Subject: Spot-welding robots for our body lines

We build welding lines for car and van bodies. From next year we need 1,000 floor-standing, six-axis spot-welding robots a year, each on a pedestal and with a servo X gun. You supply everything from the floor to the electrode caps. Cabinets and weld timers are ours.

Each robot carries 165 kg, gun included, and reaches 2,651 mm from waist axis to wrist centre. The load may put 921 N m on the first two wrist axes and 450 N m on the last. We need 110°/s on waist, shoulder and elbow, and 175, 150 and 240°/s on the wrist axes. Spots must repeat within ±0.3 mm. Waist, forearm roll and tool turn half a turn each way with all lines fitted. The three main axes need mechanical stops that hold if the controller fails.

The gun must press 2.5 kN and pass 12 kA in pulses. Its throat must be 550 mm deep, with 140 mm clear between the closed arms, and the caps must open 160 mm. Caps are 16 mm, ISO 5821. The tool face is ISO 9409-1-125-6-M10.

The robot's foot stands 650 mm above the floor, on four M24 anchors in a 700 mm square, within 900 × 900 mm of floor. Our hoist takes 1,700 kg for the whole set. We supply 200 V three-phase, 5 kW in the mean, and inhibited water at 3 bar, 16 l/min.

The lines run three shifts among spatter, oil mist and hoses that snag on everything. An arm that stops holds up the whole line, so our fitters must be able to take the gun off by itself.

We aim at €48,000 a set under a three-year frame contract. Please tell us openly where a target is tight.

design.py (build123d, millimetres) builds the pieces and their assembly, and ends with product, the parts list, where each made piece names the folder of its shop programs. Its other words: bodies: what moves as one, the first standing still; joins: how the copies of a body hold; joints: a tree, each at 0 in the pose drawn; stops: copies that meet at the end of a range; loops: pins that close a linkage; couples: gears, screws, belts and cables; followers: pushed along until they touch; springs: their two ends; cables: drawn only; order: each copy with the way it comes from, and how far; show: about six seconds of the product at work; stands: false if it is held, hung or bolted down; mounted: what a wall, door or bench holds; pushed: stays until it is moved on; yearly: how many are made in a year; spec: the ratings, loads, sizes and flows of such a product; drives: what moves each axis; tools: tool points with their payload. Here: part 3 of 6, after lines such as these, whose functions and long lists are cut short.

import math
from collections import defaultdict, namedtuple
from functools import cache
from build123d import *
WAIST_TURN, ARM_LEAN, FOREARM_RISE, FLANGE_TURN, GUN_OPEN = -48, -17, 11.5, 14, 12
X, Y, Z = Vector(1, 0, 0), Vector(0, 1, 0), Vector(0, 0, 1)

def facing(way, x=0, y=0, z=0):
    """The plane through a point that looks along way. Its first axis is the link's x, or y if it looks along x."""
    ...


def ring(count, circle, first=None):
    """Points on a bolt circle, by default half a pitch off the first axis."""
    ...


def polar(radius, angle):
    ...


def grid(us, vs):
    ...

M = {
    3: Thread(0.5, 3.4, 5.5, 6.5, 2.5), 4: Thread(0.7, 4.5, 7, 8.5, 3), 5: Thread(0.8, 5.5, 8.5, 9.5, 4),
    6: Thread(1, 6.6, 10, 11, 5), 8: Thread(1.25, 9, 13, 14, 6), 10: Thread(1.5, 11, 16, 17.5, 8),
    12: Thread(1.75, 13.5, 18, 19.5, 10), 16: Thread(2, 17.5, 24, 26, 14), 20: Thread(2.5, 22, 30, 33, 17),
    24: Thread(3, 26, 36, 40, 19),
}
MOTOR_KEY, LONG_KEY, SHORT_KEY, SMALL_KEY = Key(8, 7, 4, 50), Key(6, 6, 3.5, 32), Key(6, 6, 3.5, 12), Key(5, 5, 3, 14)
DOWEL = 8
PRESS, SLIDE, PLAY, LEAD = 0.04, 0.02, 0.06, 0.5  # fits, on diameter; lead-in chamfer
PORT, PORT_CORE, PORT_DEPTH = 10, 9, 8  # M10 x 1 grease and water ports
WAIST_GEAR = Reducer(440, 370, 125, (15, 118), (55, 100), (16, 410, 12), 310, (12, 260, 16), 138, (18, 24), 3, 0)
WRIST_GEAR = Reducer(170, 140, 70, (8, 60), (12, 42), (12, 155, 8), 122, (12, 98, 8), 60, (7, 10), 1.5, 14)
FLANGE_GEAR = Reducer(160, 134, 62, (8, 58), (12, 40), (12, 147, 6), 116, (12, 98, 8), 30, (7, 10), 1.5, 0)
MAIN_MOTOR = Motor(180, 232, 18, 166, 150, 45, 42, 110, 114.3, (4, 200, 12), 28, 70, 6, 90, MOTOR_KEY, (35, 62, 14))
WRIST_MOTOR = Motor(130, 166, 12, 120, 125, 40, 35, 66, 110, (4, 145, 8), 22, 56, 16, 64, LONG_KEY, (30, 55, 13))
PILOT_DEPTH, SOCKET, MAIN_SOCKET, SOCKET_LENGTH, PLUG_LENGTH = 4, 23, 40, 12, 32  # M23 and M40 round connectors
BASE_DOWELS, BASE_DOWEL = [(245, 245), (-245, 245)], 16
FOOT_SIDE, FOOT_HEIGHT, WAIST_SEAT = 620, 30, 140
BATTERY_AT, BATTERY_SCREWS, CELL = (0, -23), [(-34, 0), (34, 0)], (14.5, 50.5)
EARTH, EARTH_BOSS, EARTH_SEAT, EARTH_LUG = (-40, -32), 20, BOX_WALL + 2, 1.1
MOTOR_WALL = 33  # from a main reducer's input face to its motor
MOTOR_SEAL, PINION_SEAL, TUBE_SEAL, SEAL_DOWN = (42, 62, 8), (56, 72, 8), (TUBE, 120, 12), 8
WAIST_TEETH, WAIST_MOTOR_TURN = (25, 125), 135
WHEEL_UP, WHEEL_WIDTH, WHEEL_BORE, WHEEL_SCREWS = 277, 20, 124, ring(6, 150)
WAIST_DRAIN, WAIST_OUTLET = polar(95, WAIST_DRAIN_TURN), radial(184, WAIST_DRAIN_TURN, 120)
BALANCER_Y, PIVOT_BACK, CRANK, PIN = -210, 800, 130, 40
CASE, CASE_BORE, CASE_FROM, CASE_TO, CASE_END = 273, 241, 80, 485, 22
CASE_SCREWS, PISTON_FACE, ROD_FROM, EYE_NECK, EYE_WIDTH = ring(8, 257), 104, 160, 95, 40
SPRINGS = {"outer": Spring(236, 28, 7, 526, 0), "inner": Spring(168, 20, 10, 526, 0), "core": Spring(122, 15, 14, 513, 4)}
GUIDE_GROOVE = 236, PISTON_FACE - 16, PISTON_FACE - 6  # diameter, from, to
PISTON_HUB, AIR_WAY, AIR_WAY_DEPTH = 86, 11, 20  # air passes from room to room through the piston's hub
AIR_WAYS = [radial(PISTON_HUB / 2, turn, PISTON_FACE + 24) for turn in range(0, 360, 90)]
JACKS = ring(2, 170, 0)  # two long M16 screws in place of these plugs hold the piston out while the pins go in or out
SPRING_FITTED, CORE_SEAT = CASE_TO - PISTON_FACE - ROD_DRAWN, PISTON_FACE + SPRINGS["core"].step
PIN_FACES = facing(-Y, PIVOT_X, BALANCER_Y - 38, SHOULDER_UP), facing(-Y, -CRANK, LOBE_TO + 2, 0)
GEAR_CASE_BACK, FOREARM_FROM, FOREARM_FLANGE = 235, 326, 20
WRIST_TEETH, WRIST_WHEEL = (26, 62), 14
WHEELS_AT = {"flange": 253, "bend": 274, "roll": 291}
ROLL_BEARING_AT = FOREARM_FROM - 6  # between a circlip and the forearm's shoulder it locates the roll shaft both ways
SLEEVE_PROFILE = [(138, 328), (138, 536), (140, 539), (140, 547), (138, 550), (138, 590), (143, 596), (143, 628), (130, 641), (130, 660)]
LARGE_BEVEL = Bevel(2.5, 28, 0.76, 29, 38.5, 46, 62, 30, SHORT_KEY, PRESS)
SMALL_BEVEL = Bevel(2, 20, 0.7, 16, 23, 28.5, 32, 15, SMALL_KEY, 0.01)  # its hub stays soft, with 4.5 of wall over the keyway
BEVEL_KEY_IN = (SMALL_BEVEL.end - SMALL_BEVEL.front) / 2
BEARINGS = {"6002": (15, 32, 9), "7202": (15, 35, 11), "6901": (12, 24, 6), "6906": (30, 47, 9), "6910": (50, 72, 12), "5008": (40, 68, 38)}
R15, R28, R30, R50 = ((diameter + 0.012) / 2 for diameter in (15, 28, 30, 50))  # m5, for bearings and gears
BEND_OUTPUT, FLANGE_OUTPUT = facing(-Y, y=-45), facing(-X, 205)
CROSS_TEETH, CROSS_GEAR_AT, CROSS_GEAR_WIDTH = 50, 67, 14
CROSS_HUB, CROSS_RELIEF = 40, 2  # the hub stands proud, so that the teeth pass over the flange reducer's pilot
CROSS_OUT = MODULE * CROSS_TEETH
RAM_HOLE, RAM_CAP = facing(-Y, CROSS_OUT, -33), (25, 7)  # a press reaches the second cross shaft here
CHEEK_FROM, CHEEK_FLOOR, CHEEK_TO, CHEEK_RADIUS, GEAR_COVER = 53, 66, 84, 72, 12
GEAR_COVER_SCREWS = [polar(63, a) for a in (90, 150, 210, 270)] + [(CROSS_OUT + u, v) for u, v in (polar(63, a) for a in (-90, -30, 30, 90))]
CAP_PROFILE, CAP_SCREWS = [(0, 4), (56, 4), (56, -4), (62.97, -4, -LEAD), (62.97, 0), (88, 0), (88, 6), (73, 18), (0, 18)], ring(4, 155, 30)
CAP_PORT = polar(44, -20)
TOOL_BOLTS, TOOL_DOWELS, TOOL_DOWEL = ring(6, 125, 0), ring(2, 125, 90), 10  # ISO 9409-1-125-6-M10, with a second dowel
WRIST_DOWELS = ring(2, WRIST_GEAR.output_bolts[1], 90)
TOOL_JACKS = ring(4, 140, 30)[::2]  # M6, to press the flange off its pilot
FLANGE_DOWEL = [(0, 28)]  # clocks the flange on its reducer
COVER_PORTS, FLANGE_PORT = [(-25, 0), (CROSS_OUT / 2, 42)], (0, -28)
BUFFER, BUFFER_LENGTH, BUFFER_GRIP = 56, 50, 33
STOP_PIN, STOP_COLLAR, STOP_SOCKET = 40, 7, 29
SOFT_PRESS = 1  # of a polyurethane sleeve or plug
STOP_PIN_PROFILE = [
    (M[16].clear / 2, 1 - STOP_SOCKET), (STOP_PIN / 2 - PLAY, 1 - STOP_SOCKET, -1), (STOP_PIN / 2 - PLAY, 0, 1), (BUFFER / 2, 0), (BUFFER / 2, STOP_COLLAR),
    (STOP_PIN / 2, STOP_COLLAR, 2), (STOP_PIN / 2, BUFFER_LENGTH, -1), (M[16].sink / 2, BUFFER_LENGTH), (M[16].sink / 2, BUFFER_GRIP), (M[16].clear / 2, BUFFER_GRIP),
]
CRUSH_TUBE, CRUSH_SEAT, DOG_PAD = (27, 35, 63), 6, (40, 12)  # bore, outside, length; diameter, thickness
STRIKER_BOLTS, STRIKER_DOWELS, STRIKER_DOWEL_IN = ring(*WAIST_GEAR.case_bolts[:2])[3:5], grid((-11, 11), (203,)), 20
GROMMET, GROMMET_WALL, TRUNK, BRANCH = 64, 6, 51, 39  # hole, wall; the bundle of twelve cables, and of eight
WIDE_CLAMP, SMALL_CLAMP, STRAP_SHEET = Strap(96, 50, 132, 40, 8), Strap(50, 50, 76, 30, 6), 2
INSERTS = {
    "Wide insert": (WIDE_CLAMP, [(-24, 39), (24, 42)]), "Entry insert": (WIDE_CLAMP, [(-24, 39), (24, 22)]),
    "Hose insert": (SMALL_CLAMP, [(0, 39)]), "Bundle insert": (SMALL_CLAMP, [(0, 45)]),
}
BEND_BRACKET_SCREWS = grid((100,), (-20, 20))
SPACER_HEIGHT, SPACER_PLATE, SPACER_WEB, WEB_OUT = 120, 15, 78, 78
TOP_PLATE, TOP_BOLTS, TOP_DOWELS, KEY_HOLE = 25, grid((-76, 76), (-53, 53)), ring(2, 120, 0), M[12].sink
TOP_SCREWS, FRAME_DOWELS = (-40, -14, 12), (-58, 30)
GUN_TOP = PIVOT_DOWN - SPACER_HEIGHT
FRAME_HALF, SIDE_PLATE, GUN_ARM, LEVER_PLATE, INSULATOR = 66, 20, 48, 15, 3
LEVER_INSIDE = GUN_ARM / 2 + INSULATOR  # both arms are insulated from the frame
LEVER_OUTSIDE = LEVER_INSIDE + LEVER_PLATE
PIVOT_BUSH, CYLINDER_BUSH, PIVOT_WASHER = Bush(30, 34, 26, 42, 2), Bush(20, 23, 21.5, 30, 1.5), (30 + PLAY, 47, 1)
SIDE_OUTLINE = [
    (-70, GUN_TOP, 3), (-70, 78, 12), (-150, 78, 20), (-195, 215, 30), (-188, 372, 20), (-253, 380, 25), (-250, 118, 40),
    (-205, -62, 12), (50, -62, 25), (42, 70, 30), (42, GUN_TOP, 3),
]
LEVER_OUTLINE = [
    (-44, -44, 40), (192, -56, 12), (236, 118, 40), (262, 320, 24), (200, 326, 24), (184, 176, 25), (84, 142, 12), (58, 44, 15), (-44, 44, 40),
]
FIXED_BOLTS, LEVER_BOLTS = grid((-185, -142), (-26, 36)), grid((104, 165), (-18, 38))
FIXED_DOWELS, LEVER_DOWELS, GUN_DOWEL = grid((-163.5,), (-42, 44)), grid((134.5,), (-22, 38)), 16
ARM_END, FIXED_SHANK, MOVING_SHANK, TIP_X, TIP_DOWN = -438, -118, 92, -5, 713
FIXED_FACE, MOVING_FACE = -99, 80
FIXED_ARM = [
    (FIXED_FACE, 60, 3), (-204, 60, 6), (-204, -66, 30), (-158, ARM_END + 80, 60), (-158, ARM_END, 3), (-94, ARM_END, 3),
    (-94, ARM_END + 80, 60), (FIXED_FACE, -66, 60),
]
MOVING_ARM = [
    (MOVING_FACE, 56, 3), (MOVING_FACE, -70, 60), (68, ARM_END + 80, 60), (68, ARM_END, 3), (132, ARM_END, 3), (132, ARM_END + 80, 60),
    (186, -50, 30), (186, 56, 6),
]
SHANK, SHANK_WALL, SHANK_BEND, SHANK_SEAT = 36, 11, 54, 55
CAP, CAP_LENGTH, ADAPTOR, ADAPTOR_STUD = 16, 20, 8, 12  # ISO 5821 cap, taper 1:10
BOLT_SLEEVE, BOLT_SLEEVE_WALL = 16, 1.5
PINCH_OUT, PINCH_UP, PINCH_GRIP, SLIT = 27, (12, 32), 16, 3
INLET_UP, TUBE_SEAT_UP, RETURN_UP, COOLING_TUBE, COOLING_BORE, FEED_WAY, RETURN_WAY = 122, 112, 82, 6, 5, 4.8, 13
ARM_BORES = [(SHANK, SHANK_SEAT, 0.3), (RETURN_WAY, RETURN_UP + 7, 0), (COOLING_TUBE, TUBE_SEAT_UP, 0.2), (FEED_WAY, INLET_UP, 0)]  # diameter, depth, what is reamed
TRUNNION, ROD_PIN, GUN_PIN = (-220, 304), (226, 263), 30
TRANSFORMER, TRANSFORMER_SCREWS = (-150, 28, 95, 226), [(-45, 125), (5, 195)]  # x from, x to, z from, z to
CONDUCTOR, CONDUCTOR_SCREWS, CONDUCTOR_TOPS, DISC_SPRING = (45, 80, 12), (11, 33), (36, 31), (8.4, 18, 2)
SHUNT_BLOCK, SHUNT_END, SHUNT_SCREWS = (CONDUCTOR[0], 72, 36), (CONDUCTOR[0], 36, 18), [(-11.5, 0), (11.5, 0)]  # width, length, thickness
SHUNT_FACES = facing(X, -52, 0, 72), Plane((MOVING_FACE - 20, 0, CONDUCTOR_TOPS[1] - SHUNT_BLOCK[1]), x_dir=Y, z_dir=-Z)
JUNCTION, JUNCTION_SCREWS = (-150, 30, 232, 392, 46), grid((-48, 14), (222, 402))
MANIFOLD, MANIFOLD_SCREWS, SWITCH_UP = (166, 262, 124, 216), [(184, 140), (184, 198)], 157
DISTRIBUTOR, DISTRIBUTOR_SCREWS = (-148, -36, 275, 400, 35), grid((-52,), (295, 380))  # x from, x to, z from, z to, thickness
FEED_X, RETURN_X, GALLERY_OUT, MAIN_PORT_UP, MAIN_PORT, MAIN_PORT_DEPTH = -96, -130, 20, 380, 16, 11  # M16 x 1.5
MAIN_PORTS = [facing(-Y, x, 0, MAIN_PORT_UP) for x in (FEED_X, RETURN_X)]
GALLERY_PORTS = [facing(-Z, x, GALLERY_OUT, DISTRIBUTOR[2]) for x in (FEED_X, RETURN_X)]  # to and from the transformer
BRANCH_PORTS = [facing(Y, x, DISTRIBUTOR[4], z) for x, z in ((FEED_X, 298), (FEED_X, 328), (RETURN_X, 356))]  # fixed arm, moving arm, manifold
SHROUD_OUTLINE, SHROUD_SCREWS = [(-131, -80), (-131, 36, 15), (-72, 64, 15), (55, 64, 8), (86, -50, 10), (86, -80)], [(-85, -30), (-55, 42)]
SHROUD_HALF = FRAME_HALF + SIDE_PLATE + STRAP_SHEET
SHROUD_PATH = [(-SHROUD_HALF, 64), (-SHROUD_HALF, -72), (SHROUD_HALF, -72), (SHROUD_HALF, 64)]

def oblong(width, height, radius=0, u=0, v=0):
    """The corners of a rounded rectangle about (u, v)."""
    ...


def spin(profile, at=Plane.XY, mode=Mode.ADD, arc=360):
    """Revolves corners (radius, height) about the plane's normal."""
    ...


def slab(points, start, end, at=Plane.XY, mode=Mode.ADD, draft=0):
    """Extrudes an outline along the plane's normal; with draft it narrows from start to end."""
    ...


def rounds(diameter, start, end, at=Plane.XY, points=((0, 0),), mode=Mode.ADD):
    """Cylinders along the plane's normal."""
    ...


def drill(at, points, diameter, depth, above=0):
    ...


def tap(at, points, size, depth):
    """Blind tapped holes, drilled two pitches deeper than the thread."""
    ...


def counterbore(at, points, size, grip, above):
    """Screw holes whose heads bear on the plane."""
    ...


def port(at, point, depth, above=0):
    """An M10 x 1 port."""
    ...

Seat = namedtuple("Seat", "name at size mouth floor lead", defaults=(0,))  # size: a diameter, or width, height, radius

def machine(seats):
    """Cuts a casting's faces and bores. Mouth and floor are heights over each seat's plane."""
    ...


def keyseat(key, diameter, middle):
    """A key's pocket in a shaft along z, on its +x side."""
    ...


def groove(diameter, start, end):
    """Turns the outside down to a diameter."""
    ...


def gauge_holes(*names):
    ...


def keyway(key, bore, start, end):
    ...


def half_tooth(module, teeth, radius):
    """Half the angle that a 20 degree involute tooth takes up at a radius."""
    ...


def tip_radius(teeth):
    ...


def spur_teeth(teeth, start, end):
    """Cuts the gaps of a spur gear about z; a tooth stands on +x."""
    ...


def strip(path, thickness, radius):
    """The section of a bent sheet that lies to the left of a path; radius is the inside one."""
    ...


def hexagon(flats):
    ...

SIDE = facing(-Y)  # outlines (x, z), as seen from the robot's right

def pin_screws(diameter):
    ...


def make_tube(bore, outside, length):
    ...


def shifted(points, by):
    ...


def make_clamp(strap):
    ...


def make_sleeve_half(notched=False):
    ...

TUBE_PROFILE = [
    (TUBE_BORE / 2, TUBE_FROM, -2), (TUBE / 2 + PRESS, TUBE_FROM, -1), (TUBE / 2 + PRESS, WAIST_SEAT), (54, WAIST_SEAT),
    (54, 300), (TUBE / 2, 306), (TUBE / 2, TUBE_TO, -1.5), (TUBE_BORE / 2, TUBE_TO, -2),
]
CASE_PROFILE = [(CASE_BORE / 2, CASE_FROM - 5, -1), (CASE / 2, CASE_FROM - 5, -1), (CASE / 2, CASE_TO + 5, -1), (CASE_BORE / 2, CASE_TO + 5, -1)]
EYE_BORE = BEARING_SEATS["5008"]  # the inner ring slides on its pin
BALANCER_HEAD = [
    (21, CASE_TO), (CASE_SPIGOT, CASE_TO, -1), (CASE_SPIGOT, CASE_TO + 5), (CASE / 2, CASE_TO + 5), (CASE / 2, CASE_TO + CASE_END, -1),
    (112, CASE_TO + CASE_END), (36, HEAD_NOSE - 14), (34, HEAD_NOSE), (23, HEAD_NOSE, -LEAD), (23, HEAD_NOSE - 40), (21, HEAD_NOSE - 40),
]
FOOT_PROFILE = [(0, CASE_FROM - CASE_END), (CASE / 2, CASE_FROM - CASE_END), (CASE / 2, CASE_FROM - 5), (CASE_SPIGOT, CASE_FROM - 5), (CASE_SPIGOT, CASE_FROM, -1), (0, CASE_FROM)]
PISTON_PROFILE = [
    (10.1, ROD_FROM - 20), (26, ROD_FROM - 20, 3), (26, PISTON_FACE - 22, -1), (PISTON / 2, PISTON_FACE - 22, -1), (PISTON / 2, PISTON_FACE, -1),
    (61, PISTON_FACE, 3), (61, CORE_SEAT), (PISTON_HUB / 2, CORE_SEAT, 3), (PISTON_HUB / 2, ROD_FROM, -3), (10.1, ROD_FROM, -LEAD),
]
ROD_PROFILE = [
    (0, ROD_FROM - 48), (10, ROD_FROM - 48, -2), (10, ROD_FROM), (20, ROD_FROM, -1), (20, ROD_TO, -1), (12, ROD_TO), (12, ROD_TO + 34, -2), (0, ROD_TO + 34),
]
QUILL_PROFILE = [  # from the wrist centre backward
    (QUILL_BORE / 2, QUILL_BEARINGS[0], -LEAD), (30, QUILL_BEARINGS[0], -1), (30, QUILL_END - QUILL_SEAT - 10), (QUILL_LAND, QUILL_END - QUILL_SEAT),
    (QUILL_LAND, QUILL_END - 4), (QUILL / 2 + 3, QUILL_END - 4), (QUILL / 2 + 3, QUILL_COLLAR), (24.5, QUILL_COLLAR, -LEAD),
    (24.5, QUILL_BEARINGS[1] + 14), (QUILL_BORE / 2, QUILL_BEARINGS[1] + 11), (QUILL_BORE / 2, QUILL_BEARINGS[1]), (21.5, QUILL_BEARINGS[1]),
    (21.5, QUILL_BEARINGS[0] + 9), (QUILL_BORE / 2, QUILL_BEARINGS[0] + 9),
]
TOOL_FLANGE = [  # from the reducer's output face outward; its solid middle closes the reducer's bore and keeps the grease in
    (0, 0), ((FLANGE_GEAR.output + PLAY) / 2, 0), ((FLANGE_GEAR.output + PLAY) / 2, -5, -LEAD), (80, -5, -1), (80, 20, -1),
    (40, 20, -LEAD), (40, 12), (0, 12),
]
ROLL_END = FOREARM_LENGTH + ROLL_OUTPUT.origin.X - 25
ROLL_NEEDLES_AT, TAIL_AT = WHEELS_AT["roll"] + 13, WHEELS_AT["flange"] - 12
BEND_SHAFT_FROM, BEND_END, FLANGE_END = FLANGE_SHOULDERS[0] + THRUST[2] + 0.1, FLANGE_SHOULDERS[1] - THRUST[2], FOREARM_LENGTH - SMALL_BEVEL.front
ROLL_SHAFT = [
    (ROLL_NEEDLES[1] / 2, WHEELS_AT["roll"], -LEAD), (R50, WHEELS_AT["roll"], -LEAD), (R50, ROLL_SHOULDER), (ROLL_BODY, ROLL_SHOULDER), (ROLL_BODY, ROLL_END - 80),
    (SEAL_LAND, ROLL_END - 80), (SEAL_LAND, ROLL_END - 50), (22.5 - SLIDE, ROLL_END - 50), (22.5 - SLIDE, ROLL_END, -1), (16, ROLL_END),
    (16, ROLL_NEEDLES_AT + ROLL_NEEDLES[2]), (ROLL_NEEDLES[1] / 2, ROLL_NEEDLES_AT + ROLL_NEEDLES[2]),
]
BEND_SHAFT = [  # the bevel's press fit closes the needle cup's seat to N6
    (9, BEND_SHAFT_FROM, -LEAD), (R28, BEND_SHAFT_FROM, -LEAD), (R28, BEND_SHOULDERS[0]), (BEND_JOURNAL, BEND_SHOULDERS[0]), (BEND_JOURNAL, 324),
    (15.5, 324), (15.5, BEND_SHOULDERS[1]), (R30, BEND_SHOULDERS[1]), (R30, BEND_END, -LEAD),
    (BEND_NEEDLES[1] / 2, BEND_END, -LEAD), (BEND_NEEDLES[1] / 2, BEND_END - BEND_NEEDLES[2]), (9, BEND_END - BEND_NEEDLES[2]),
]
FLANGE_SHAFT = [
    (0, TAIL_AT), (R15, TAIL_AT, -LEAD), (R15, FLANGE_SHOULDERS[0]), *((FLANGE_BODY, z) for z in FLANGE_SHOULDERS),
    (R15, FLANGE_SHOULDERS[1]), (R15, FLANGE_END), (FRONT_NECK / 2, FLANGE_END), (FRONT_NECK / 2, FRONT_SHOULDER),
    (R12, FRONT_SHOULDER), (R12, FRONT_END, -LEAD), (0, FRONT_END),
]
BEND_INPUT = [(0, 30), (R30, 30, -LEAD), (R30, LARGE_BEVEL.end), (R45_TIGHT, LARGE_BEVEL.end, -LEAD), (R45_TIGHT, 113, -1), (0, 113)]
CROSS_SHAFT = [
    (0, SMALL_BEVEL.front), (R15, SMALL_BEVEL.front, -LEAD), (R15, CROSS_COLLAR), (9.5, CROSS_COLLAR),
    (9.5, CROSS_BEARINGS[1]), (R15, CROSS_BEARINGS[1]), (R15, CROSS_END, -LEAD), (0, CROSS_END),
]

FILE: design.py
KEYSEATS = {  # key, shaft diameter, middle
    "Roll shaft": [(SHORT_KEY, 50, WHEELS_AT["roll"] + 7.5), (LONG_KEY, 45, ROLL_END - 22)],
    "Bend shaft": [(SHORT_KEY, 28, WHEELS_AT["bend"] + WRIST_WHEEL / 2), (SHORT_KEY, 30, BEND_END - 19)],
    "Flange shaft": [(SMALL_KEY, 15, WHEELS_AT["flange"] + WRIST_WHEEL / 2), (SMALL_KEY, 15, FLANGE_END - BEVEL_KEY_IN)],
    "Bend input shaft": [(SHORT_KEY, 30, 48), (LONG_KEY, 45, 90)],
    "Cross shaft": [(SMALL_KEY, 15, SMALL_BEVEL.front + BEVEL_KEY_IN), (SMALL_KEY, 15, CROSS_GEAR_AT + CROSS_GEAR_WIDTH / 2)],
}
SHAFTS = {"Roll shaft": ROLL_SHAFT, "Bend shaft": BEND_SHAFT, "Flange shaft": FLANGE_SHAFT, "Bend input shaft": BEND_INPUT, "Cross shaft": CROSS_SHAFT}
PINS = {"Bracket pin": (PIN, 76), "Crank pin": (PIN, 104), "Gun pivot pin": (GUN_PIN, 170), "Rod pin": (20, 2 * LEVER_OUTSIDE - 1)}
GREASE_WAYS = {name: BALANCER_Y - face.origin.Y for name, face in zip(PINS, PIN_FACES)}  # from the head to the bearing's middle
GREASE_WAYS["Gun pivot pin"] = FRAME_HALF + SIDE_PLATE - 30  # to the room between its bushes


def make_turned(profile):
    with BuildPart() as piece:
        spin(profile)
    return piece.part


def make_shaft(name):
    with BuildPart() as shaft:
        spin(SHAFTS[name])
        if name == "Flange shaft":  # for the screw that draws its wheel on
            tap(facing(-Z, z=TAIL_AT), [(0, 0)], 6, 9)
        for seat in KEYSEATS[name]:
            keyseat(*seat)
    return shaft.part


def pin_profile(diameter, length):
    r = (diameter - PLAY / 2) / 2
    return [(0, -length), (r, -length, -1), (r, 0), (diameter / 2 + 16, 0), (diameter / 2 + 16, 8, -1), (0, 8)]

def make_pin(name):
    radius = PINS[name][0] / 2
    with BuildPart() as pin:
        spin(pin_profile(*PINS[name]))
        drill(Plane.XY, pin_screws(PINS[name][0]), M[6].clear, 0, 8)
        if name in GREASE_WAYS:
            drill(facing(Z, z=8), [(0, 0)], 6, 9)
            drill(facing(Z, z=8), [(0, 0)], 5, GREASE_WAYS[name] + 12)
            drill(facing(Y, 0, radius, -GREASE_WAYS[name]), [(0, 0)], 2.5, radius)
    return pin.part


def make_spring(name):
    outside, wire, *_, step = SPRINGS[name]
    return make_tube(outside - 2 * wire, outside, SPRING_FITTED - step)


def make_balancer_case():
    with BuildPart() as case:
        spin(CASE_PROFILE)
        tap(facing(Z, z=CASE_TO + 5), CASE_SCREWS, 8, 20)
        tap(facing(-Z, z=CASE_FROM - 5), CASE_SCREWS, 8, 20)
    return case.part


def make_balancer_head():
    with BuildPart() as head:
        spin(BALANCER_HEAD)
        drill(facing(Z, z=CASE_TO + CASE_END), CASE_SCREWS, M[8].clear, CASE_END)
    return head.part


FOOT_EYE = [(-51, 59), (-48, -49, 47), (48, -49, 47), (51, 59)]
FOOT_SEATS = [
    *[Seat("eye face", facing(way, way.X * EYE_WIDTH / 2, 0, 0), (170, 104, 0), 12, 0) for way in (X, -X)],
    Seat("bearing seat", facing(X, EYE_WIDTH / 2), EYE_BORE, 0, -EYE_WIDTH - 8, LEAD),
]


def foot_eye():
    with BuildPart() as eye:
        slab(FOOT_EYE, -30, 30, facing(X))
        slab([(-26, 60), (-23, -52), (23, -52), (26, 60)], -80, 80, SIDE, Mode.INTERSECT)
    return eye.part


def make_balancer_foot():
    with BuildPart() as foot:
        spin(FOOT_PROFILE)
        add(foot_eye())
        machine(FOOT_SEATS)
        drill(facing(Z, z=CASE_FROM), CASE_SCREWS, M[8].clear, CASE_END)
        drill(facing(Z, z=CASE_FROM), [(0, -100)], 4.5, CASE_END)  # vent
        drill(facing(Z, z=CASE_FROM), JACKS, 16, CASE_END)
    return foot.part


EYE_OUTLINE = [(-48, 48, 48), (-48, -36, 30), (-24, -EYE_NECK, 2), (24, -EYE_NECK, 2), (48, -36, 30), (48, 48, 48)]
EYE_THREAD = facing(-Z, z=8 - EYE_NECK)
EYE_SEATS = [Seat("bearing seat", facing(X, EYE_WIDTH / 2), EYE_BORE, 0, -EYE_WIDTH - 1, LEAD), Seat("thread relief", EYE_THREAD, 27, 8, 0)]


def make_rod_eye():
    with BuildPart() as eye:
        slab(EYE_OUTLINE, -EYE_WIDTH / 2, EYE_WIDTH / 2, facing(X))
        machine(EYE_SEATS)
        tap(EYE_THREAD, [(0, 0)], 24, 32)
    return eye.part


def make_bend_cap():
    with BuildPart() as cap:
        spin(CAP_PROFILE)
        counterbore(facing(Z, z=6), CAP_SCREWS, 5, 6, 14)
        port(facing(Z, z=13), CAP_PORT, 12, 6)
    return cap.part


COVER_OUTLINE = oblong(CROSS_OUT + 2 * CHEEK_RADIUS - 8, 2 * CHEEK_RADIUS - 2, CHEEK_RADIUS - 9, CROSS_OUT / 2 - 3)


def make_gear_cover():
    with BuildPart() as cover:
        slab(COVER_OUTLINE, 0, GEAR_COVER)
        counterbore(facing(Z, z=6), GEAR_COVER_SCREWS, 5, 6, 6)
        tap(facing(Z, z=GEAR_COVER), BEND_BRACKET_SCREWS, 6, 8)
        for point in COVER_PORTS:
            port(facing(Z, z=GEAR_COVER), point, GEAR_COVER)
    return cover.part


def make_tool_flange():
    with BuildPart() as flange:
        spin(TOOL_FLANGE)
        counterbore(facing(Z, z=11), ring(*FLANGE_GEAR.output_bolts[:2]), 8, 11, 9)
        drill(facing(Z, z=12), FLANGE_DOWEL, DOWEL, 12)
        port(facing(Z, z=12), FLANGE_PORT, 12)
        gauge_holes("Tool flange")
        tap(facing(Z, z=20), TOOL_BOLTS, 10, 14)
        drill(facing(Z, z=20), TOOL_DOWELS, TOOL_DOWEL, 10)
        drill(facing(Z, z=20), TOOL_JACKS, 6, 25)
    return flange.part


# ================================================================ gears
Spur = namedtuple("Spur", "teeth width bore key hub start", defaults=(None, 0))  # hub: diameter, length from z = 0; start: of the teeth
MOTOR_SHAFT_END, PINION_HUB = GEAR_CASE_BACK + WRIST_MOTOR.reach, (42, WRIST_MOTOR.reach - WRIST_MOTOR.shoulder)
PINION_NECK = 44, 15, 33  # diameter, from, to: the hob runs out here on the waist pinion
# Wheels and large bevels sit 0.03 to 0.05 tight and small bevels are matched to 0.02, pressed or shrunk on against a shoulder. The fit carries
# the reversing torque without play (60 N m in a small bevel and 130 on 28 mm, against peaks of 31 and 28); the key clocks the gear and backs the fit up.
SPURS = {
    "Waist pinion": Spur(WAIST_TEETH[0], 26, MAIN_MOTOR.shaft + SLIDE, MOTOR_KEY, (PINION_SEAL[0], MAIN_MOTOR.reach - MAIN_MOTOR.shoulder), -11),
    "Roll pinion": Spur(WRIST_TEETH[0], 14, WRIST_MOTOR.shaft + SLIDE, LONG_KEY, PINION_HUB, MOTOR_SHAFT_END - WHEELS_AT["roll"] - 13),
    "Bend pinion": Spur(WRIST_TEETH[0], 16, WRIST_MOTOR.shaft + SLIDE, LONG_KEY, PINION_HUB, MOTOR_SHAFT_END - WHEELS_AT["bend"] - 15),
    "Flange pinion": Spur(WRIST_TEETH[0], 17, WRIST_MOTOR.shaft + SLIDE, LONG_KEY, PINION_HUB, MOTOR_SHAFT_END - WHEELS_AT["flange"] - 15),
    "Roll wheel": Spur(WRIST_TEETH[1], WRIST_WHEEL, 50 - PRESS, SHORT_KEY),
    "Bend wheel": Spur(WRIST_TEETH[1], WRIST_WHEEL, 28 - PRESS / 2, SHORT_KEY),
    "Flange wheel": Spur(WRIST_TEETH[1], WRIST_WHEEL, 15 - PRESS / 2, SMALL_KEY),
    "Cross gear": Spur(CROSS_TEETH, CROSS_GEAR_WIDTH - CROSS_RELIEF, 15 - PRESS / 2, SMALL_KEY, (CROSS_HUB, CROSS_GEAR_WIDTH), CROSS_RELIEF),
    "Centre gear": Spur(WAIST_TEETH[1], WHEEL_WIDTH, WHEEL_BORE, None),
}
WHEEL_SPACER = 50 + PLAY, 56, ROLL_BEARING_AT - WHEELS_AT["roll"] - SPURS["Roll wheel"].width  # the roll wheel's shoulder


def spur_blank(gear):
    r, tip, end = gear.bore / 2, tip_radius(gear.teeth), gear.start + gear.width
    hub, length = (gear.hub[0] / 2, gear.hub[1]) if gear.hub else (0, end)
    if gear.start < 0:  # the shaft's end washer lies in a recess
        front = [(r, 0), (17.5, 0), (17.5, gear.start)]
    else:
        front = [(r, 0, -LEAD)] + [(hub, 0, -1), (hub, gear.start)] * (gear.start > 0)
    return front + [(tip, gear.start), (tip, end)] + [(hub, end), (hub, length, -1)] * (length > end) + [(r, length, -LEAD)]


def make_spur(name):
    gear = SPURS[name]
    with BuildPart() as wheel:
        spin(spur_blank(gear))
        spur_teeth(gear.teeth, gear.start, gear.start + gear.width)
        if gear.key:
            keyway(gear.key, round(gear.bore), 0, 80)
        else:
            drill(Plane.XY, WHEEL_SCREWS, M[8].clear, 0, gear.width)
    return wheel.part


def on_back_cone(gear, height):
    """Radius and distance from the apex of a point at the heel, so far over the pitch cone."""
    pitch = gear.module * gear.teeth / 2
    return pitch + height / math.sqrt(2), pitch - height / math.sqrt(2)


def bevel_blank(gear):
    (tip, heel), r = on_back_cone(gear, gear.module), (gear.bore - gear.tight) / 2
    return [
        (r, gear.front), ((tip + heel) * gear.toe - gear.front, gear.front), (tip * gear.toe, heel * gear.toe), (tip, heel),
        (tip + heel - gear.back, gear.back), (gear.hub / 2, gear.back), (gear.hub / 2, gear.end), (r, gear.end, -LEAD),
    ]


def bevel_gap(gear):
    """The corners of the gap between two teeth at the heel, about the xz plane."""
    teeth, side = gear.teeth * math.sqrt(2), []
    pitch = gear.module * teeth / 2
    for height in (-1.25, -0.6, 0, 0.6, 1.3):
        radius = pitch + height * gear.module
        along, across = polar(radius, 180 / teeth - half_tooth(gear.module, teeth, radius))
        x, z = on_back_cone(gear, along - pitch)
        side.append(Vector(x, across, z))
    return side[::-1] + [Vector(p.X, -p.Y, p.Z) for p in side]


def make_bevel(gear):
    gap = Solid.make_loft([Wire.make_polygon([p * size for p in bevel_gap(gear)]) for size in (gear.toe - 0.06, 1.06)], ruled=True)
    with BuildPart() as bevel:
        spin(bevel_blank(gear))
        with PolarLocations(0, gear.teeth, 180 / gear.teeth):
            add(gap, mode=Mode.SUBTRACT)
        keyway(gear.key, gear.bore, gear.front, gear.end)
    return bevel.part


# ================================================================ tool spacer and gun
ACROSS = Plane.XY.rotated((0, 0, 90))


def make_spacer_flange():
    with BuildPart() as flange:
        slab(oblong(200, 160, 32), 0, SPACER_PLATE)
        drill(ACROSS, TOOL_BOLTS, M[10].clear, 0, SPACER_PLATE)
        drill(ACROSS, TOOL_DOWELS, TOOL_DOWEL, 0, SPACER_PLATE)
        drill(Plane.XY, TOP_BOLTS, KEY_HOLE, 0, SPACER_PLATE)
        drill(ACROSS, [FLANGE_PORT], KEY_HOLE, 0, SPACER_PLATE)
    return flange.part


def make_spacer_web():
    with BuildPart() as web:
        slab(oblong(SPACER_WEB, SPACER_HEIGHT - 2 * SPACER_PLATE), 0, SPACER_PLATE)
    return web.part


def make_spacer_foot():
    with BuildPart() as foot:
        slab(oblong(200, 176, 20), 0, SPACER_PLATE)
        drill(Plane.XY, [(0, 0)], 80, 0, SPACER_PLATE)
        drill(ACROSS, TOOL_BOLTS, 18, 0, SPACER_PLATE)  # for the key
        drill(Plane.XY, TOP_BOLTS, M[12].clear, 0, SPACER_PLATE)
        drill(Plane.XY, TOP_DOWELS, TOOL_DOWEL, 0, SPACER_PLATE)
    return foot.part


TOP_OUTLINE = oblong(184, 2 * FRAME_HALF, 3)


def make_gun_top():
    with BuildPart() as top:
        slab(TOP_OUTLINE, 0, -TOP_PLATE)
        drill(Plane.XY, TOP_BOLTS, 12, TOP_PLATE)
        drill(Plane.XY, TOP_DOWELS, TOOL_DOWEL, 12)
        for way in (Y, -Y):
            edge = facing(way, 0, way.Y * FRAME_HALF, -TOP_PLATE / 2)
            tap(edge, grid(TOP_SCREWS, (0,)), 10, 24)
            drill(edge, grid(FRAME_DOWELS, (0,)), TOOL_DOWEL, 22)
    return top.part


FRAME_SCREWS = grid(TOP_SCREWS, (GUN_TOP - TOP_PLATE / 2,)) + TRANSFORMER_SCREWS
FRAME_PINS = grid(FRAME_DOWELS, (GUN_TOP - TOP_PLATE / 2,))


def side_plate_face(near):
    """The outer face of the near or far side plate."""
    return facing(Z, z=SIDE_PLATE) if near else facing(-Z)


def side_plate_seats(near):
    trunnion = Plane(Pos(*TRUNNION) * side_plate_face(not near).location)
    return [
        Seat("pivot bore", side_plate_face(near), GUN_PIN, 0, -SIDE_PLATE - 0.5, LEAD),
        Seat("bush seat", trunnion, CYLINDER_BUSH.outside, 0, -SIDE_PLATE - 0.5, LEAD),
    ]


def make_side_plate(near):
    face = side_plate_face(near)
    seen = lambda points: [(u, v if near else -v) for u, v in points]
    with BuildPart() as plate:
        slab(SIDE_OUTLINE, 0, SIDE_PLATE)
        machine(side_plate_seats(near))
        counterbore(face.offset(-11), seen(FRAME_SCREWS), 10, SIDE_PLATE, 11)
        drill(face, seen(FIXED_DOWELS), GUN_DOWEL, SIDE_PLATE)
        drill(face, seen(FRAME_PINS), TOOL_DOWEL, SIDE_PLATE)
        tap(face, seen(SHROUD_SCREWS), 6, 12)
        if near:
            counterbore(face.offset(-12), FIXED_BOLTS, 12, SIDE_PLATE, 12)
            tap(face, JUNCTION_SCREWS, 6, 11)
        else:
            drill(face, seen(FIXED_BOLTS), 12, SIDE_PLATE)
            tap(face, pin_screws(GUN_PIN) + seen(DISTRIBUTOR_SCREWS), 6, 13)
    return plate.part


MANIFOLD_BOLTS = [tuple(Vector(p).rotate(Axis.Z, -GUN_OPEN))[:2] for p in MANIFOLD_SCREWS]
HUB_NECK = 46
LEVER_SEATS = [Seat("hub seat", facing(Z, z=LEVER_PLATE), HUB_NECK, 0, -LEVER_PLATE - 0.5, LEAD)]
HUB_END = FRAME_HALF - PIVOT_WASHER[2] - 0.1 - PIVOT_BUSH.lip
TRUNNION_HALF, EYE_HALF = (inside - CYLINDER_BUSH.lip - 0.2 for inside in (FRAME_HALF, LEVER_INSIDE))
PIVOT_HUB = [
    (16, PIVOT_BUSH.length - HUB_END), (17, PIVOT_BUSH.length - HUB_END), (17, -HUB_END, -LEAD), (22.5, -HUB_END, -1), (22.5, -LEVER_OUTSIDE - 3),
    (HUB_NECK / 2 + PRESS, -LEVER_OUTSIDE - 1), (HUB_NECK / 2 + PRESS, -LEVER_INSIDE), (27, -LEVER_INSIDE),
]
PIVOT_HUB += [(r, -z, *corner) for r, z, *corner in PIVOT_HUB[::-1]]


def make_lever_plate(near):
    with BuildPart() as plate:
        slab(LEVER_OUTLINE, 0, LEVER_PLATE)
        machine(LEVER_SEATS)
        drill(Plane.XY, [ROD_PIN], 20, 0, LEVER_PLATE)
        drill(Plane.XY, LEVER_DOWELS, GUN_DOWEL, 0, LEVER_PLATE)
        drill(Plane.XY, LEVER_BOLTS, M[12].clear if near else 12, 0, LEVER_PLATE)
        drill(Plane.XY, MANIFOLD_BOLTS, 8 if near else M[8].clear, 0, LEVER_PLATE)
        if near:
            drill(Plane.XY, shifted(pin_screws(20), ROD_PIN), 6, 0, LEVER_PLATE)
    return plate.part


def pinch_screws(shank):
    return grid((shank + math.copysign(PINCH_OUT, shank),), [ARM_END + up for up in PINCH_UP])


SAW = 125


def saw_centre(shank):
    """Where the slitting saw stops: the slit ends short of the shank's seal."""
    return shank + math.copysign(SAW / 2 + 1, shank), ARM_END + 2


def arm_ports(shank):
    """An arm's inlet and outlet, on opposite faces."""
    inlet = Y * math.copysign(1, shank)
    return [facing(way, shank, way.Y * GUN_ARM / 2, ARM_END + height) for way, height in ((inlet, INLET_UP), (-inlet, RETURN_UP))]


def make_gun_arm(shape, shank):
    x, z = saw_centre(shank)
    with BuildPart() as arm:
        slab(shape, -GUN_ARM / 2, GUN_ARM / 2, SIDE)
        for diameter, depth, reamed in ARM_BORES:
            floor, point = facing(Z, shank, 0, ARM_END + depth), diameter - reamed
            drill(floor, [(0, 0)], diameter, depth)
            spin([(0, 0), (point / 2, 0), (0, 0.3 * point)], floor, Mode.SUBTRACT)
        slab([(x - SAW / 2, ARM_END - 10), (x + SAW / 2, ARM_END - 10), (x + SAW / 2, z + SAW / 2, SAW / 2), (x - SAW / 2, z + SAW / 2, SAW / 2)], -SLIT / 2, SLIT / 2, SIDE, Mode.SUBTRACT)
        counterbore(SIDE.offset(PINCH_GRIP), pinch_screws(shank), 8, PINCH_GRIP, 8)
        drill(SIDE, pinch_screws(shank), 8, GUN_ARM / 2)
        for face, past_middle in zip(arm_ports(shank), (4, 0)):
            port(face, (0, 0), GUN_ARM / 2 + past_middle)
        drill(SIDE.offset(GUN_ARM / 2), FIXED_DOWELS if shank < 0 else LEVER_DOWELS, GUN_DOWEL, GUN_ARM)
        if shank < 0:
            drill(SIDE.offset(GUN_ARM / 2), FIXED_BOLTS, BOLT_SLEEVE + 0.5, GUN_ARM)
            tap(facing(X, FIXED_FACE, 0, CONDUCTOR_TOPS[0]), [(0, -down) for down in CONDUCTOR_SCREWS], 8, 22)
        else:
            drill(SIDE.offset(GUN_ARM / 2), LEVER_BOLTS, BOLT_SLEEVE + 0.5, GUN_ARM)
            tap(facing(-X, MOVING_FACE, 0, CONDUCTOR_TOPS[1]), [(0, down) for down in CONDUCTOR_SCREWS], 8, 20)
    return arm.part


SHANK_THREAD, ADAPTOR_THREAD = ADAPTOR_STUD + 3, ADAPTOR_STUD - 3


def shank_legs(shank):
    """The straight lengths of an electrode shank before and after its bend."""
    return TIP_DOWN + ARM_END + SHANK_SEAT - SHANK_BEND, abs(shank - TIP_X) - CAP_LENGTH - ADAPTOR - SHANK_BEND


def make_shank(shank):
    """Hangs down from z = 0 and bends toward +x."""
    down, out = shank_legs(shank)
    with BuildPart() as tube:
        with BuildLine(Plane.XZ) as path:
            FilletPolyline((0, 0), (0, -down - SHANK_BEND), (SHANK_BEND + out, -down - SHANK_BEND), radius=SHANK_BEND)
        with BuildSketch():
            Circle(SHANK / 2)
            Circle(SHANK / 2 - SHANK_WALL, mode=Mode.SUBTRACT)
        sweep(path=path.wire())
        drill(facing(X, SHANK_BEND + out, 0, -down - SHANK_BEND), [(0, 0)], 16, SHANK_THREAD)
    return tube.part


ADAPTOR_PROFILE = [(4.25, -ADAPTOR_STUD), (8, -ADAPTOR_STUD, -1), (8, 0), (13, 0), (13, 5), (6.01, ADAPTOR - 2), (6.01, ADAPTOR), (5.61, ADAPTOR + 8), (4.25, ADAPTOR + 8)]
ADAPTOR_FLATS = [Seat("spanner flat", facing(Z, side * 17), (12, 26, 0), 10, -0.5) for side in (1, -1)]
BLOCK_OUTLINE, LEVER_PACKING = oblong(92, 116, 6, -154, 2), oblong(112, 120, 6, 133)


def make_cap_adaptor():
    with BuildPart() as adaptor:
        spin(ADAPTOR_PROFILE)
        machine(ADAPTOR_FLATS)
    return adaptor.part


def make_arm_packing(thickness, shape=BLOCK_OUTLINE, bolt_holes=FIXED_BOLTS, dowels=FIXED_DOWELS):
    with BuildPart() as packing:
        slab(shape, 0, thickness)
        drill(Plane.XY, bolt_holes, M[12].clear, 0, thickness)
        drill(Plane.XY, dowels, GUN_DOWEL, 0, thickness)
    return packing.part


def make_conductor_block(size=CONDUCTOR):
    width, length, thickness = size
    with BuildPart() as block:
        slab(oblong(width, length, 0, 0, -length / 2), 0, thickness)
        drill(Plane.XY, [(0, -down) for down in CONDUCTOR_SCREWS], M[8].clear, 0, thickness)
    return block.part


def make_shunt_block():
    with BuildPart() as block:
        add(make_conductor_block(SHUNT_BLOCK))
        tap(facing(-Y, 0, -SHUNT_BLOCK[1], SHUNT_FACES[1].origin.X - MOVING_FACE + SHUNT_BLOCK[2]), SHUNT_SCREWS, 8, 18)
    return block.part


MANIFOLD_OUTLINE = [(MANIFOLD[0], MANIFOLD[2], 4), (MANIFOLD[1], MANIFOLD[2], 4), (MANIFOLD[1], MANIFOLD[3], 25), (MANIFOLD[0], MANIFOLD[3], 4)]
MANIFOLD_PORT = (MANIFOLD[1] - 33, MANIFOLD[2] + 12)
MANIFOLD_FACES = [facing(way, MANIFOLD_PORT[0], way.Y * LEVER_INSIDE, MANIFOLD_PORT[1]) for way in (-Y, Y)]
MANIFOLD_TOP = facing(Z, MANIFOLD_PORT[0], 0, MANIFOLD[3])


def make_water_manifold():
    with BuildPart() as manifold:
        slab(MANIFOLD_OUTLINE, -LEVER_INSIDE, LEVER_INSIDE, SIDE)
        drill(SIDE, MANIFOLD_SCREWS, M[8].clear, LEVER_INSIDE, LEVER_INSIDE)
        for face in MANIFOLD_FACES:
            port(face, (0, 0), LEVER_INSIDE)
        port(MANIFOLD_TOP, (0, 0), MANIFOLD[3] - MANIFOLD_PORT[1] + 6)
        port(facing(X, MANIFOLD[1], 0, SWITCH_UP), (0, 0), MANIFOLD[1] - MANIFOLD_PORT[0] + 6)
    return manifold.part


def make_water_distributor():
    x0, x1, z0, z1, thickness = DISTRIBUTOR
    with BuildPart() as block:
        slab(oblong(x1 - x0, z1 - z0, 0, (x0 + x1) / 2, (z0 + z1) / 2), -thickness, 0, SIDE)
        drill(SIDE, DISTRIBUTOR_SCREWS, M[6].clear, thickness)
        for face in GALLERY_PORTS:
            port(face, (0, 0), MAIN_PORT_UP - z0)
        for face in BRANCH_PORTS:
            port(face, (0, 0), thickness - GALLERY_OUT + 6)
        for face in MAIN_PORTS:
            drill(face, [(0, 0)], MAIN_PORT, MAIN_PORT_DEPTH + 1)
            drill(face, [(0, 0)], MAIN_PORT - 1.5, GALLERY_OUT + 6)
    return block.part


def make_shunt_shroud():
    with BuildPart() as shroud:
        slab(strip(SHROUD_PATH, STRAP_SHEET, STRAP_SHEET), -140, 100, facing(X))
        slab(SHROUD_OUTLINE, -100, 100, SIDE, Mode.INTERSECT)
        slab(oblong(140, 116, 6, -142), -80, -60, mode=Mode.SUBTRACT)
        slab(oblong(96, 80, 6, 88), -80, -60, mode=Mode.SUBTRACT)
        slab([(-34, 70), (-34, -34, 34), (34, -34, 34), (34, 70)], -100, -80, SIDE, Mode.SUBTRACT)
        drill(SIDE.offset(SHROUD_HALF), SHROUD_SCREWS, M[6].clear, 2 * SHROUD_HALF)
    return shroud.part


# ================================================================ pieces that share a model
def make_cable_tube():
    return make_turned(TUBE_PROFILE)


def make_stop_pin():
    return make_turned(STOP_PIN_PROFILE)


def make_centre_gear():
    return make_spur("Centre gear")


def make_waist_pinion():
    with BuildPart() as pinion:
        add(make_spur("Waist pinion"))
        groove(*PINION_NECK)
    return pinion.part


def make_balancer_piston():
    with BuildPart() as piston:
        spin(PISTON_PROFILE)
        groove(*GUIDE_GROOVE)
        for face in AIR_WAYS:
            drill(face, [(0, 0)], AIR_WAY, AIR_WAY_DEPTH, 1)
    return piston.part


def make_balancer_rod():
    return make_turned(ROD_PROFILE)


def make_outer_spring():
    return make_spring("outer")


def make_inner_spring():
    return make_spring("inner")


def make_core_spring():
    return make_spring("core")


def make_crank_pin():
    return make_pin("Crank pin")


def make_bracket_pin():
    return make_pin("Bracket pin")


def make_gun_pivot_pin():
    return make_pin("Gun pivot pin")


def make_rod_pin():
    return make_pin("Rod pin")


def make_roll_pinion():
    return make_spur("Roll pinion")


def make_bend_pinion():
    return make_spur("Bend pinion")


def make_flange_pinion():
    return make_spur("Flange pinion")


def make_roll_wheel():
    return make_spur("Roll wheel")


def make_bend_wheel():
    return make_spur("Bend wheel")


def make_flange_wheel():
    return make_spur("Flange wheel")


def make_cross_gear():
    return make_spur("Cross gear")


def make_roll_shaft():
    return make_shaft("Roll shaft")


def make_bend_shaft():
    return make_shaft("Bend shaft")


def make_flange_shaft():
    return make_shaft("Flange shaft")


def make_bend_input_shaft():
    return make_shaft("Bend input shaft")


def make_cross_shaft():
    return make_shaft("Cross shaft")


def make_large_bevel():
    return make_bevel(LARGE_BEVEL)


def make_small_bevel():
    return make_bevel(SMALL_BEVEL)


def make_pinion_quill():
    return make_turned(QUILL_PROFILE)


def make_left_sleeve():
    return make_sleeve_half(notched=True)


def make_right_sleeve():
    return make_sleeve_half()


def make_wide_clamp():
    return make_clamp(WIDE_CLAMP)


def make_small_clamp():
    return make_clamp(SMALL_CLAMP)


def make_near_side_plate():
    return make_side_plate(near=True)


def make_far_side_plate():
    return make_side_plate(near=False)


def make_near_lever_plate():
    return make_lever_plate(near=True)


def make_far_lever_plate():
    return make_lever_plate(near=False)


def make_pivot_hub():
    return make_turned(PIVOT_HUB)


def make_fixed_arm():
    return make_gun_arm(FIXED_ARM, FIXED_SHANK)


def make_moving_arm():
    return make_gun_arm(MOVING_ARM, MOVING_SHANK)


def make_fixed_shank():
    return make_shank(FIXED_SHANK)


def make_moving_shank():
    return make_shank(MOVING_SHANK)


def make_arm_block():
    return make_arm_packing(FRAME_HALF - GUN_ARM / 2 - INSULATOR)


def make_arm_insulator():
    return make_arm_packing(INSULATOR)


def make_lever_insulator():
    return make_arm_packing(INSULATOR, LEVER_PACKING, LEVER_BOLTS, LEVER_DOWELS)


def make_bolt_insulator():
    return make_tube(BOLT_SLEEVE - 2 * BOLT_SLEEVE_WALL, BOLT_SLEEVE, GUN_ARM)


# ================================================================ bought parts
@cache
def make_screw(size, length):
    """ISO 4762."""
    tip = min(0.6, 0.12 * size)
    with BuildPart() as screw:
        spin([(0, -length), (size / 2, -length, -tip), (size / 2, 0), (M[size].head / 2, 0), (M[size].head / 2, size, -size / 10), (0, size)])
        slab(hexagon(M[size].key), 0.45 * size, size, mode=Mode.SUBTRACT)
    return screw.part


def make_button_screw():
    """ISO 7380, M6 x 12."""
    with BuildPart() as screw:
        spin([(0, -12), (3, -12, -0.6), (3, 0), (5.25, 0), (5.25, 0.6), (4.1, 2.5, 4), (2.1, 3.3), (0, 3.3)])
        slab(hexagon(4), 1.2, 3.3, mode=Mode.SUBTRACT)
    return screw.part


LOCK_NUTS = {5: (8, 4.7, 6.2), 6: (10, 5.2, 7), 8: (13, 6.8, 9.2), 20: (30, 18, 24)}  # ISO 7040: flats, hexagon, height


def make_lock_nut(size):
    flats, body, height = LOCK_NUTS[size]
    r, edge = flats / 2, 0.08 * flats
    with BuildPart() as nut:
        slab(hexagon(flats), 0, height)
        spin([(size / 2, 0), (r, 0), (1.2 * r, edge), (1.2 * r, body - edge), (r, body), (0.94 * r, body), (0.8 * r, height), (size / 2, height)], mode=Mode.INTERSECT)
    return nut.part


def make_dowel(diameter, length):
    return make_turned([(0, 0), (diameter / 2, 0, -diameter / 10), (diameter / 2, length, -diameter / 10), (0, length)])


def make_key(key):
    with BuildPart() as piece:
        slab(oblong(key.width, key.length, key.width / 2), -key.sunk, key.height - key.sunk, facing(X))
    return piece.part


def make_circlip(clip):
    outside, thickness, rim, lug = clip
    eyes = [polar(outside / 2 - 0.55 * lug, turn) for turn in (-22, 22)]
    with BuildPart() as circlip:
        spin(oblong(rim, thickness, 0, (outside - rim) / 2, thickness / 2), Plane.XY.rotated((0, 0, 22)), arc=316)
        rounds(0.9 * lug, 0, thickness, points=eyes)
        drill(Plane.XY, eyes, 0.4 * lug, 0, thickness)
    return circlip.part


def make_bearing_ring(name, outer):
    bore, outside, width = BEARINGS[name]
    track = bore + 0.32 * (outside - bore)
    return make_tube(track + PLAY, outside, width) if outer else make_tube(bore, track, width)


def make_bush(bore, outside, length):
    """As sold; pressing it in closes the bore by 0.035."""
    return make_tube(bore + PLAY + PRESS, outside + PRESS, length)


def make_flanged_bush(bush):
    """With its bore as pressed in; the flange stands on z = 0."""
    r, outside, end = (bush.bore + PRESS) / 2, (bush.outside + PRESS) / 2, bush.lip - bush.length
    return make_turned([(r, end), (outside, end, -LEAD), (outside, 0), (bush.flange / 2, 0), (bush.flange / 2, bush.lip), (r, bush.lip, -LEAD)])


def make_needle_cup(bore, outside, length):
    return make_tube(bore + PLAY, outside + PRESS, length)


def make_lip_seal(bore, outside, width):
    r, big, t = bore / 2, outside / 2, (outside - bore) / 10
    return make_turned([(r + t, 0), (big, 0), (big, width), (big - t, width), (big - t, t), (r + 2 * t, t), (r + t, width - t / 2), (r - 0.15 * t, width - t)])


def make_sealing_cap():
    r, width = RAM_CAP[0] / 2, RAM_CAP[1]
    return make_turned([(r - 2, 0), (r, 0, -LEAD), (r, width), (0, width), (0, width - 2), (r - 2, width - 2)])


def make_grease_plug():
    with BuildPart() as plug:
        spin([(0, -7), (PORT / 2, -7, -LEAD), (PORT / 2, 1, -LEAD), (0, 1)])
        slab(hexagon(5), -3, 1, mode=Mode.SUBTRACT)
    return plug.part


def make_grease_nipple():
    with BuildPart() as nipple:
        spin([(0, -5.5), (3, -5.5, -LEAD), (3, 3), (2.2, 5), (3.25, 7.5), (2, 10), (0, 10)])
        slab(hexagon(7), 0, 3)
    return nipple.part


def bearing_places(gear):
    """Where a reducer's two main bearings begin."""
    return gear.case[0] + gear.race[0] / 2 + 2, gear.case[1] - gear.race[1] - 1


def oring_place(gear):
    return gear.flange[1] + 3 * gear.cord

def make_reducer_case(gear):
    race, (front, back) = gear.output / 2 - 2 + gear.race[0], bearing_places(gear)
    pins, pilot, (low, high) = race - gear.race[0] / 2, gear.pilot / 2, gear.flange
    count, circle, size = gear.case_bolts
    with BuildPart() as case:
        spin([
            (race, gear.case[0]), (pilot, gear.case[0], -1), (pilot, low), (gear.outer / 2, low), (gear.outer / 2, high), (pilot, high),
            (pilot, gear.case[1], -1), (race, gear.case[1]), (race, back), (pins, back), (pins, front + gear.race[1]), (race, front + gear.race[1]),
        ])
        spin(oblong(1.6 * gear.cord, 1.35 * gear.cord, 0, pilot, oring_place(gear)), mode=Mode.SUBTRACT)
        drill(facing(Z, z=high), ring(count, circle), size if gear.sunk else M[size].clear, high - low)
        if gear is WAIST_GEAR:
            drill(facing(Z, z=high), STRIKER_DOWELS, BASE_DOWEL, high - low)
    return case.part


def make_reducer_carrier(gear):
    rim, (front, back), bore = gear.output / 2, bearing_places(gear), (gear.bore + PLAY) / 2
    count, circle, size = gear.output_bolts
    with BuildPart() as carrier:
        spin([(bore, 0), (rim, 0, -LEAD), (rim, front), (rim - 2, front), (rim - 2, back + gear.race[1]), (rim, back + gear.race[1]), (rim, gear.length), (bore, gear.length)])
        rounds(gear.bore + 8, gear.length - 20.1, gear.length - 11.9, mode=Mode.SUBTRACT)
        if gear.sunk:
            counterbore(facing(Z, z=gear.length - gear.sunk), ring(count, circle), size, gear.length, gear.sunk)
        else:
            tap(facing(-Z), ring(count, circle), size, 2 * size)
        if gear is WRIST_GEAR:
            drill(facing(-Z), WRIST_DOWELS, DOWEL + SLIDE, 12)
        if gear is FLANGE_GEAR:
            drill(Plane.XY, FLANGE_DOWEL, DOWEL + SLIDE, 0, 12)
            drill(Plane.XY, [FLANGE_PORT], 6, 0, gear.length)  # the way past its cranks
        if gear is WAIST_GEAR:
            drill(Plane.XY, [WAIST_DRAIN], 12, 0, gear.length)
    return carrier.part


def make_main_bearing(gear):
    return make_tube(gear.output - 4 + PLAY, gear.output - 4 + 2 * gear.race[0], gear.race[1] - 0.05)


def make_output_seal(gear):
    return make_lip_seal(gear.output, gear.output - 4 + 2 * gear.race[0], gear.race[0] / 2 + 1)


def make_oring(gear):
    with BuildPart() as oring:
        Torus(gear.pilot / 2 - 0.3 * gear.cord, gear.cord / 2)
    return oring.part


def make_reducer_input(gear):
    """The input gear; its teeth, the cranks and the cycloidal discs are inside the unit."""
    with BuildPart() as shaft:
        rounds(gear.bore, 20, gear.length)
        rounds(gear.bore + 6, gear.length - 20, gear.length - 12)
        if gear is WAIST_GEAR:
            top = WHEEL_UP - WAIST_SEAT
            spin([(0, 100), (68, 100), (68, top - 10), (84, top - 10), (84, top), ((WHEEL_BORE - PLAY) / 2, top), ((WHEEL_BORE - PLAY) / 2, top + 8, -LEAD), (0, top + 8)])
            drill(facing(Z, z=top), [(0, 0)], 112, top, 8)
            drill(facing(Z, z=top), WHEEL_SCREWS, 8, 10)
        elif gear is WRIST_GEAR:
            drill(Plane.XY, [(0, 0)], 45, 0, gear.length)
            keyway(LONG_KEY, 45, 0, gear.length)
        elif gear is FLANGE_GEAR:
            end = FLANGE_OUTPUT.origin.X - CROSS_OUT - SMALL_BEVEL.front
            rounds(20, gear.length, end - SMALL_BEVEL.end + SMALL_BEVEL.front)
            rounds(2 * R15, gear.length, end)
            keyseat(SMALL_KEY, SMALL_BEVEL.bore, end - BEVEL_KEY_IN)
        else:
            face = gear.length + MOTOR_WALL
            spin([(0, gear.length), (21, gear.length), (21, face - MAIN_MOTOR.shoulder, -1), (0, face - MAIN_MOTOR.shoulder)])
            drill(facing(Z, z=face), [(0, 0)], MAIN_MOTOR.shaft + 0.02, MAIN_MOTOR.reach + 2)
            keyway(MOTOR_KEY, MAIN_MOTOR.shaft, face - MAIN_MOTOR.reach, face)
    return shaft.part


def motor_sockets(motor):
    """Where the power and the encoder socket stand. A motor's flange is z = 0 and its shaft points to -z."""
    back = motor.stator + motor.brake
    if motor is MAIN_MOTOR:
        return facing(X, motor.body / 2, 0, motor.stator - 25), facing(X, motor.cap / 2 + 2, 0, back + motor.encoder / 2)
    return facing(Z, 48, 0, back), facing(Z, 0, 0, back + motor.encoder)


def motor_bearings(motor):
    return 5, motor.stator - 5 - motor.bearing[2]


def make_motor_stator(motor):
    count, circle, size = motor.bolts
    with BuildPart() as stator:
        slab(oblong(motor.square, motor.square), 0, motor.plate)
        rounds(motor.corner, 0, motor.plate, mode=Mode.INTERSECT)
        slab(oblong(motor.body, motor.body, -motor.body / 4), motor.plate, motor.stator)
        spin([(0, -PILOT_DEPTH), (motor.pilot / 2, -PILOT_DEPTH, -LEAD), (motor.pilot / 2, 0), (0, 0)])
        drill(Plane.XY, ring(count, circle), M[size].clear, 0, motor.plate)
        drill(Plane.XY, [(0, 0)], motor.bearing[0] + PLAY, PILOT_DEPTH, motor.stator)
        rounds(motor.rotor + 2, 25, motor.stator - 25, mode=Mode.SUBTRACT)
        for z in motor_bearings(motor):
            rounds(motor.bearing[1] + SLIDE, z, z + motor.bearing[2], mode=Mode.SUBTRACT)
        if motor is MAIN_MOTOR:
            rounds(MAIN_SOCKET, 0, SOCKET_LENGTH, motor_sockets(motor)[0])
    return stator.part


def motor_key_middle(motor):
    return motor.key.length / 2 + 4 - motor.reach


def make_motor_rotor(motor):
    with BuildPart() as rotor:
        spin([(0, -motor.reach), (motor.shaft / 2, -motor.reach, -LEAD), (motor.shaft / 2, 0), (0, 0)])
        rounds(motor.bearing[0] - SLIDE, -motor.shoulder, motor.stator + 20)
        rounds(motor.rotor, 25.2, motor.stator - 25.2)
        rounds(motor.rotor + 20, motor.stator + 6, motor.stator + 12)  # brake disc
        rounds(10, motor.stator, motor.stator + motor.brake + 12)
        rounds(44, motor.stator + motor.brake + 10, motor.stator + motor.brake + 12)  # code disc
        keyseat(motor.key, motor.shaft, motor_key_middle(motor))
        tap(facing(-Z, z=-motor.reach), [(0, 0)], 6, 15)
    return rotor.part


def make_motor_brake(motor):
    with BuildPart() as brake:
        slab(oblong(motor.body, motor.body, -motor.body / 4 - 2), motor.stator, motor.stator + motor.brake)
        rounds(motor.rotor + 24, motor.stator + 5.7, motor.stator + 12.3, mode=Mode.SUBTRACT)
        rounds(motor.shaft + 10, motor.stator, motor.stator + motor.brake, mode=Mode.SUBTRACT)
        if motor is WRIST_MOTOR:
            rounds(SOCKET, 0, SOCKET_LENGTH, motor_sockets(motor)[0])
    return brake.part


def make_motor_encoder(motor):
    back = motor.stator + motor.brake
    with BuildPart() as encoder:
        spin([(24, back), (motor.cap / 2, back), (motor.cap / 2, back + motor.encoder, 6), (0, back + motor.encoder), (0, back + 14), (24, back + 14)])
        rounds(SOCKET, -6, SOCKET_LENGTH, motor_sockets(motor)[1])
    return encoder.part


def make_plug(socket):
    """A keyed round plug; its coupling nut screws onto the socket."""
    r, end = socket / 2, SOCKET_LENGTH + PLUG_LENGTH
    return make_turned([(r, 2), (r + 3, 2), (r + 3, 18, -1), (r + 1, 18), (r + 1, end - 8), (r - 2, end), (0, end), (0, SOCKET_LENGTH), (r, SOCKET_LENGTH)])


def make_base_socket(panel):
    with BuildPart() as socket:
        slab(oblong(panel.flange, panel.flange, 4), 0, 3)
        rounds(panel.size, -14, 3 + SOCKET_LENGTH)
        drill(Plane.XY, panel.screws, M[panel.thread].clear, 0, 3)
    return socket.part


def make_post(size, flats, length, stud):
    with BuildPart() as post:
        slab(hexagon(flats), 0, length)
        rounds(size, -stud, 0)
        drill(facing(Z, z=length), [(0, 0)], size, 2 * size)
    return post.part


def make_stop_buffer():
    bore = (STOP_PIN - SOFT_PRESS) / 2
    return make_turned([(bore, STOP_COLLAR, -2.5), (BUFFER / 2, STOP_COLLAR), (BUFFER / 2, BUFFER_LENGTH, 3), (bore, BUFFER_LENGTH)])


def make_dog_pad():
    stem, (diameter, thickness) = (CRUSH_TUBE[0] + SOFT_PRESS) / 2, DOG_PAD
    return make_turned([(0, -8), (stem, -8, -1), (stem, 0), (diameter / 2, 0), (diameter / 2, thickness, 8), (0, thickness)])


def make_grommet(bore):
    """The wall lies under z = 0."""
    with BuildPart() as grommet:
        spin(oblong(GROMMET / 2 + 5 - bore / 2, GROMMET_WALL + 16, 2, (GROMMET / 2 + 5 + bore / 2) / 2, -GROMMET_WALL / 2))
        groove(GROMMET, -GROMMET_WALL, 0)
    return grommet.part


def make_clamp_insert(name):
    """As its strap squeezes it."""
    strap, bores = INSERTS[name]
    with BuildPart() as insert:
        slab(oblong(strap.inside, strap.height, STRAP_SHEET, 0, strap.height / 2), -strap.width / 2, strap.width / 2, SIDE)
        for u, bore in bores:
            drill(SIDE, [(u, strap.height / 2)], bore, strap.width, strap.width)
    return insert.part


CELL_AXIS = facing(X, -CELL[1] / 2, 0, 10)


def make_cell_holder():
    with BuildPart() as holder:
        slab(oblong(76, 18, 3), 0, 3)
        slab(oblong(57, 18, 3), 3, 13)
        rounds(CELL[0], 0, CELL[1], CELL_AXIS, mode=Mode.SUBTRACT)
        drill(Plane.XY, BATTERY_SCREWS, M[3].clear, 0, 3)
    return holder.part


def make_earth_lug():
    with BuildPart() as lug:
        rounds(16, 0, EARTH_LUG)
        slab(oblong(22, 6, 0, 11), 0, EARTH_LUG)
        rounds(7, 12, 22, facing(X, z=3.7))
        drill(Plane.XY, [(0, 0)], 8.4, 0, EARTH_LUG)
    return lug.part


def make_sleeve_band():
    r = SLEEVE_PROFILE[-1][0]
    with BuildPart() as band:
        spin(oblong(0.7, 12, 0, r + 0.35, 6))
        slab(oblong(10, 18, 0, r + 5.2), 0, 12)
    return band.part
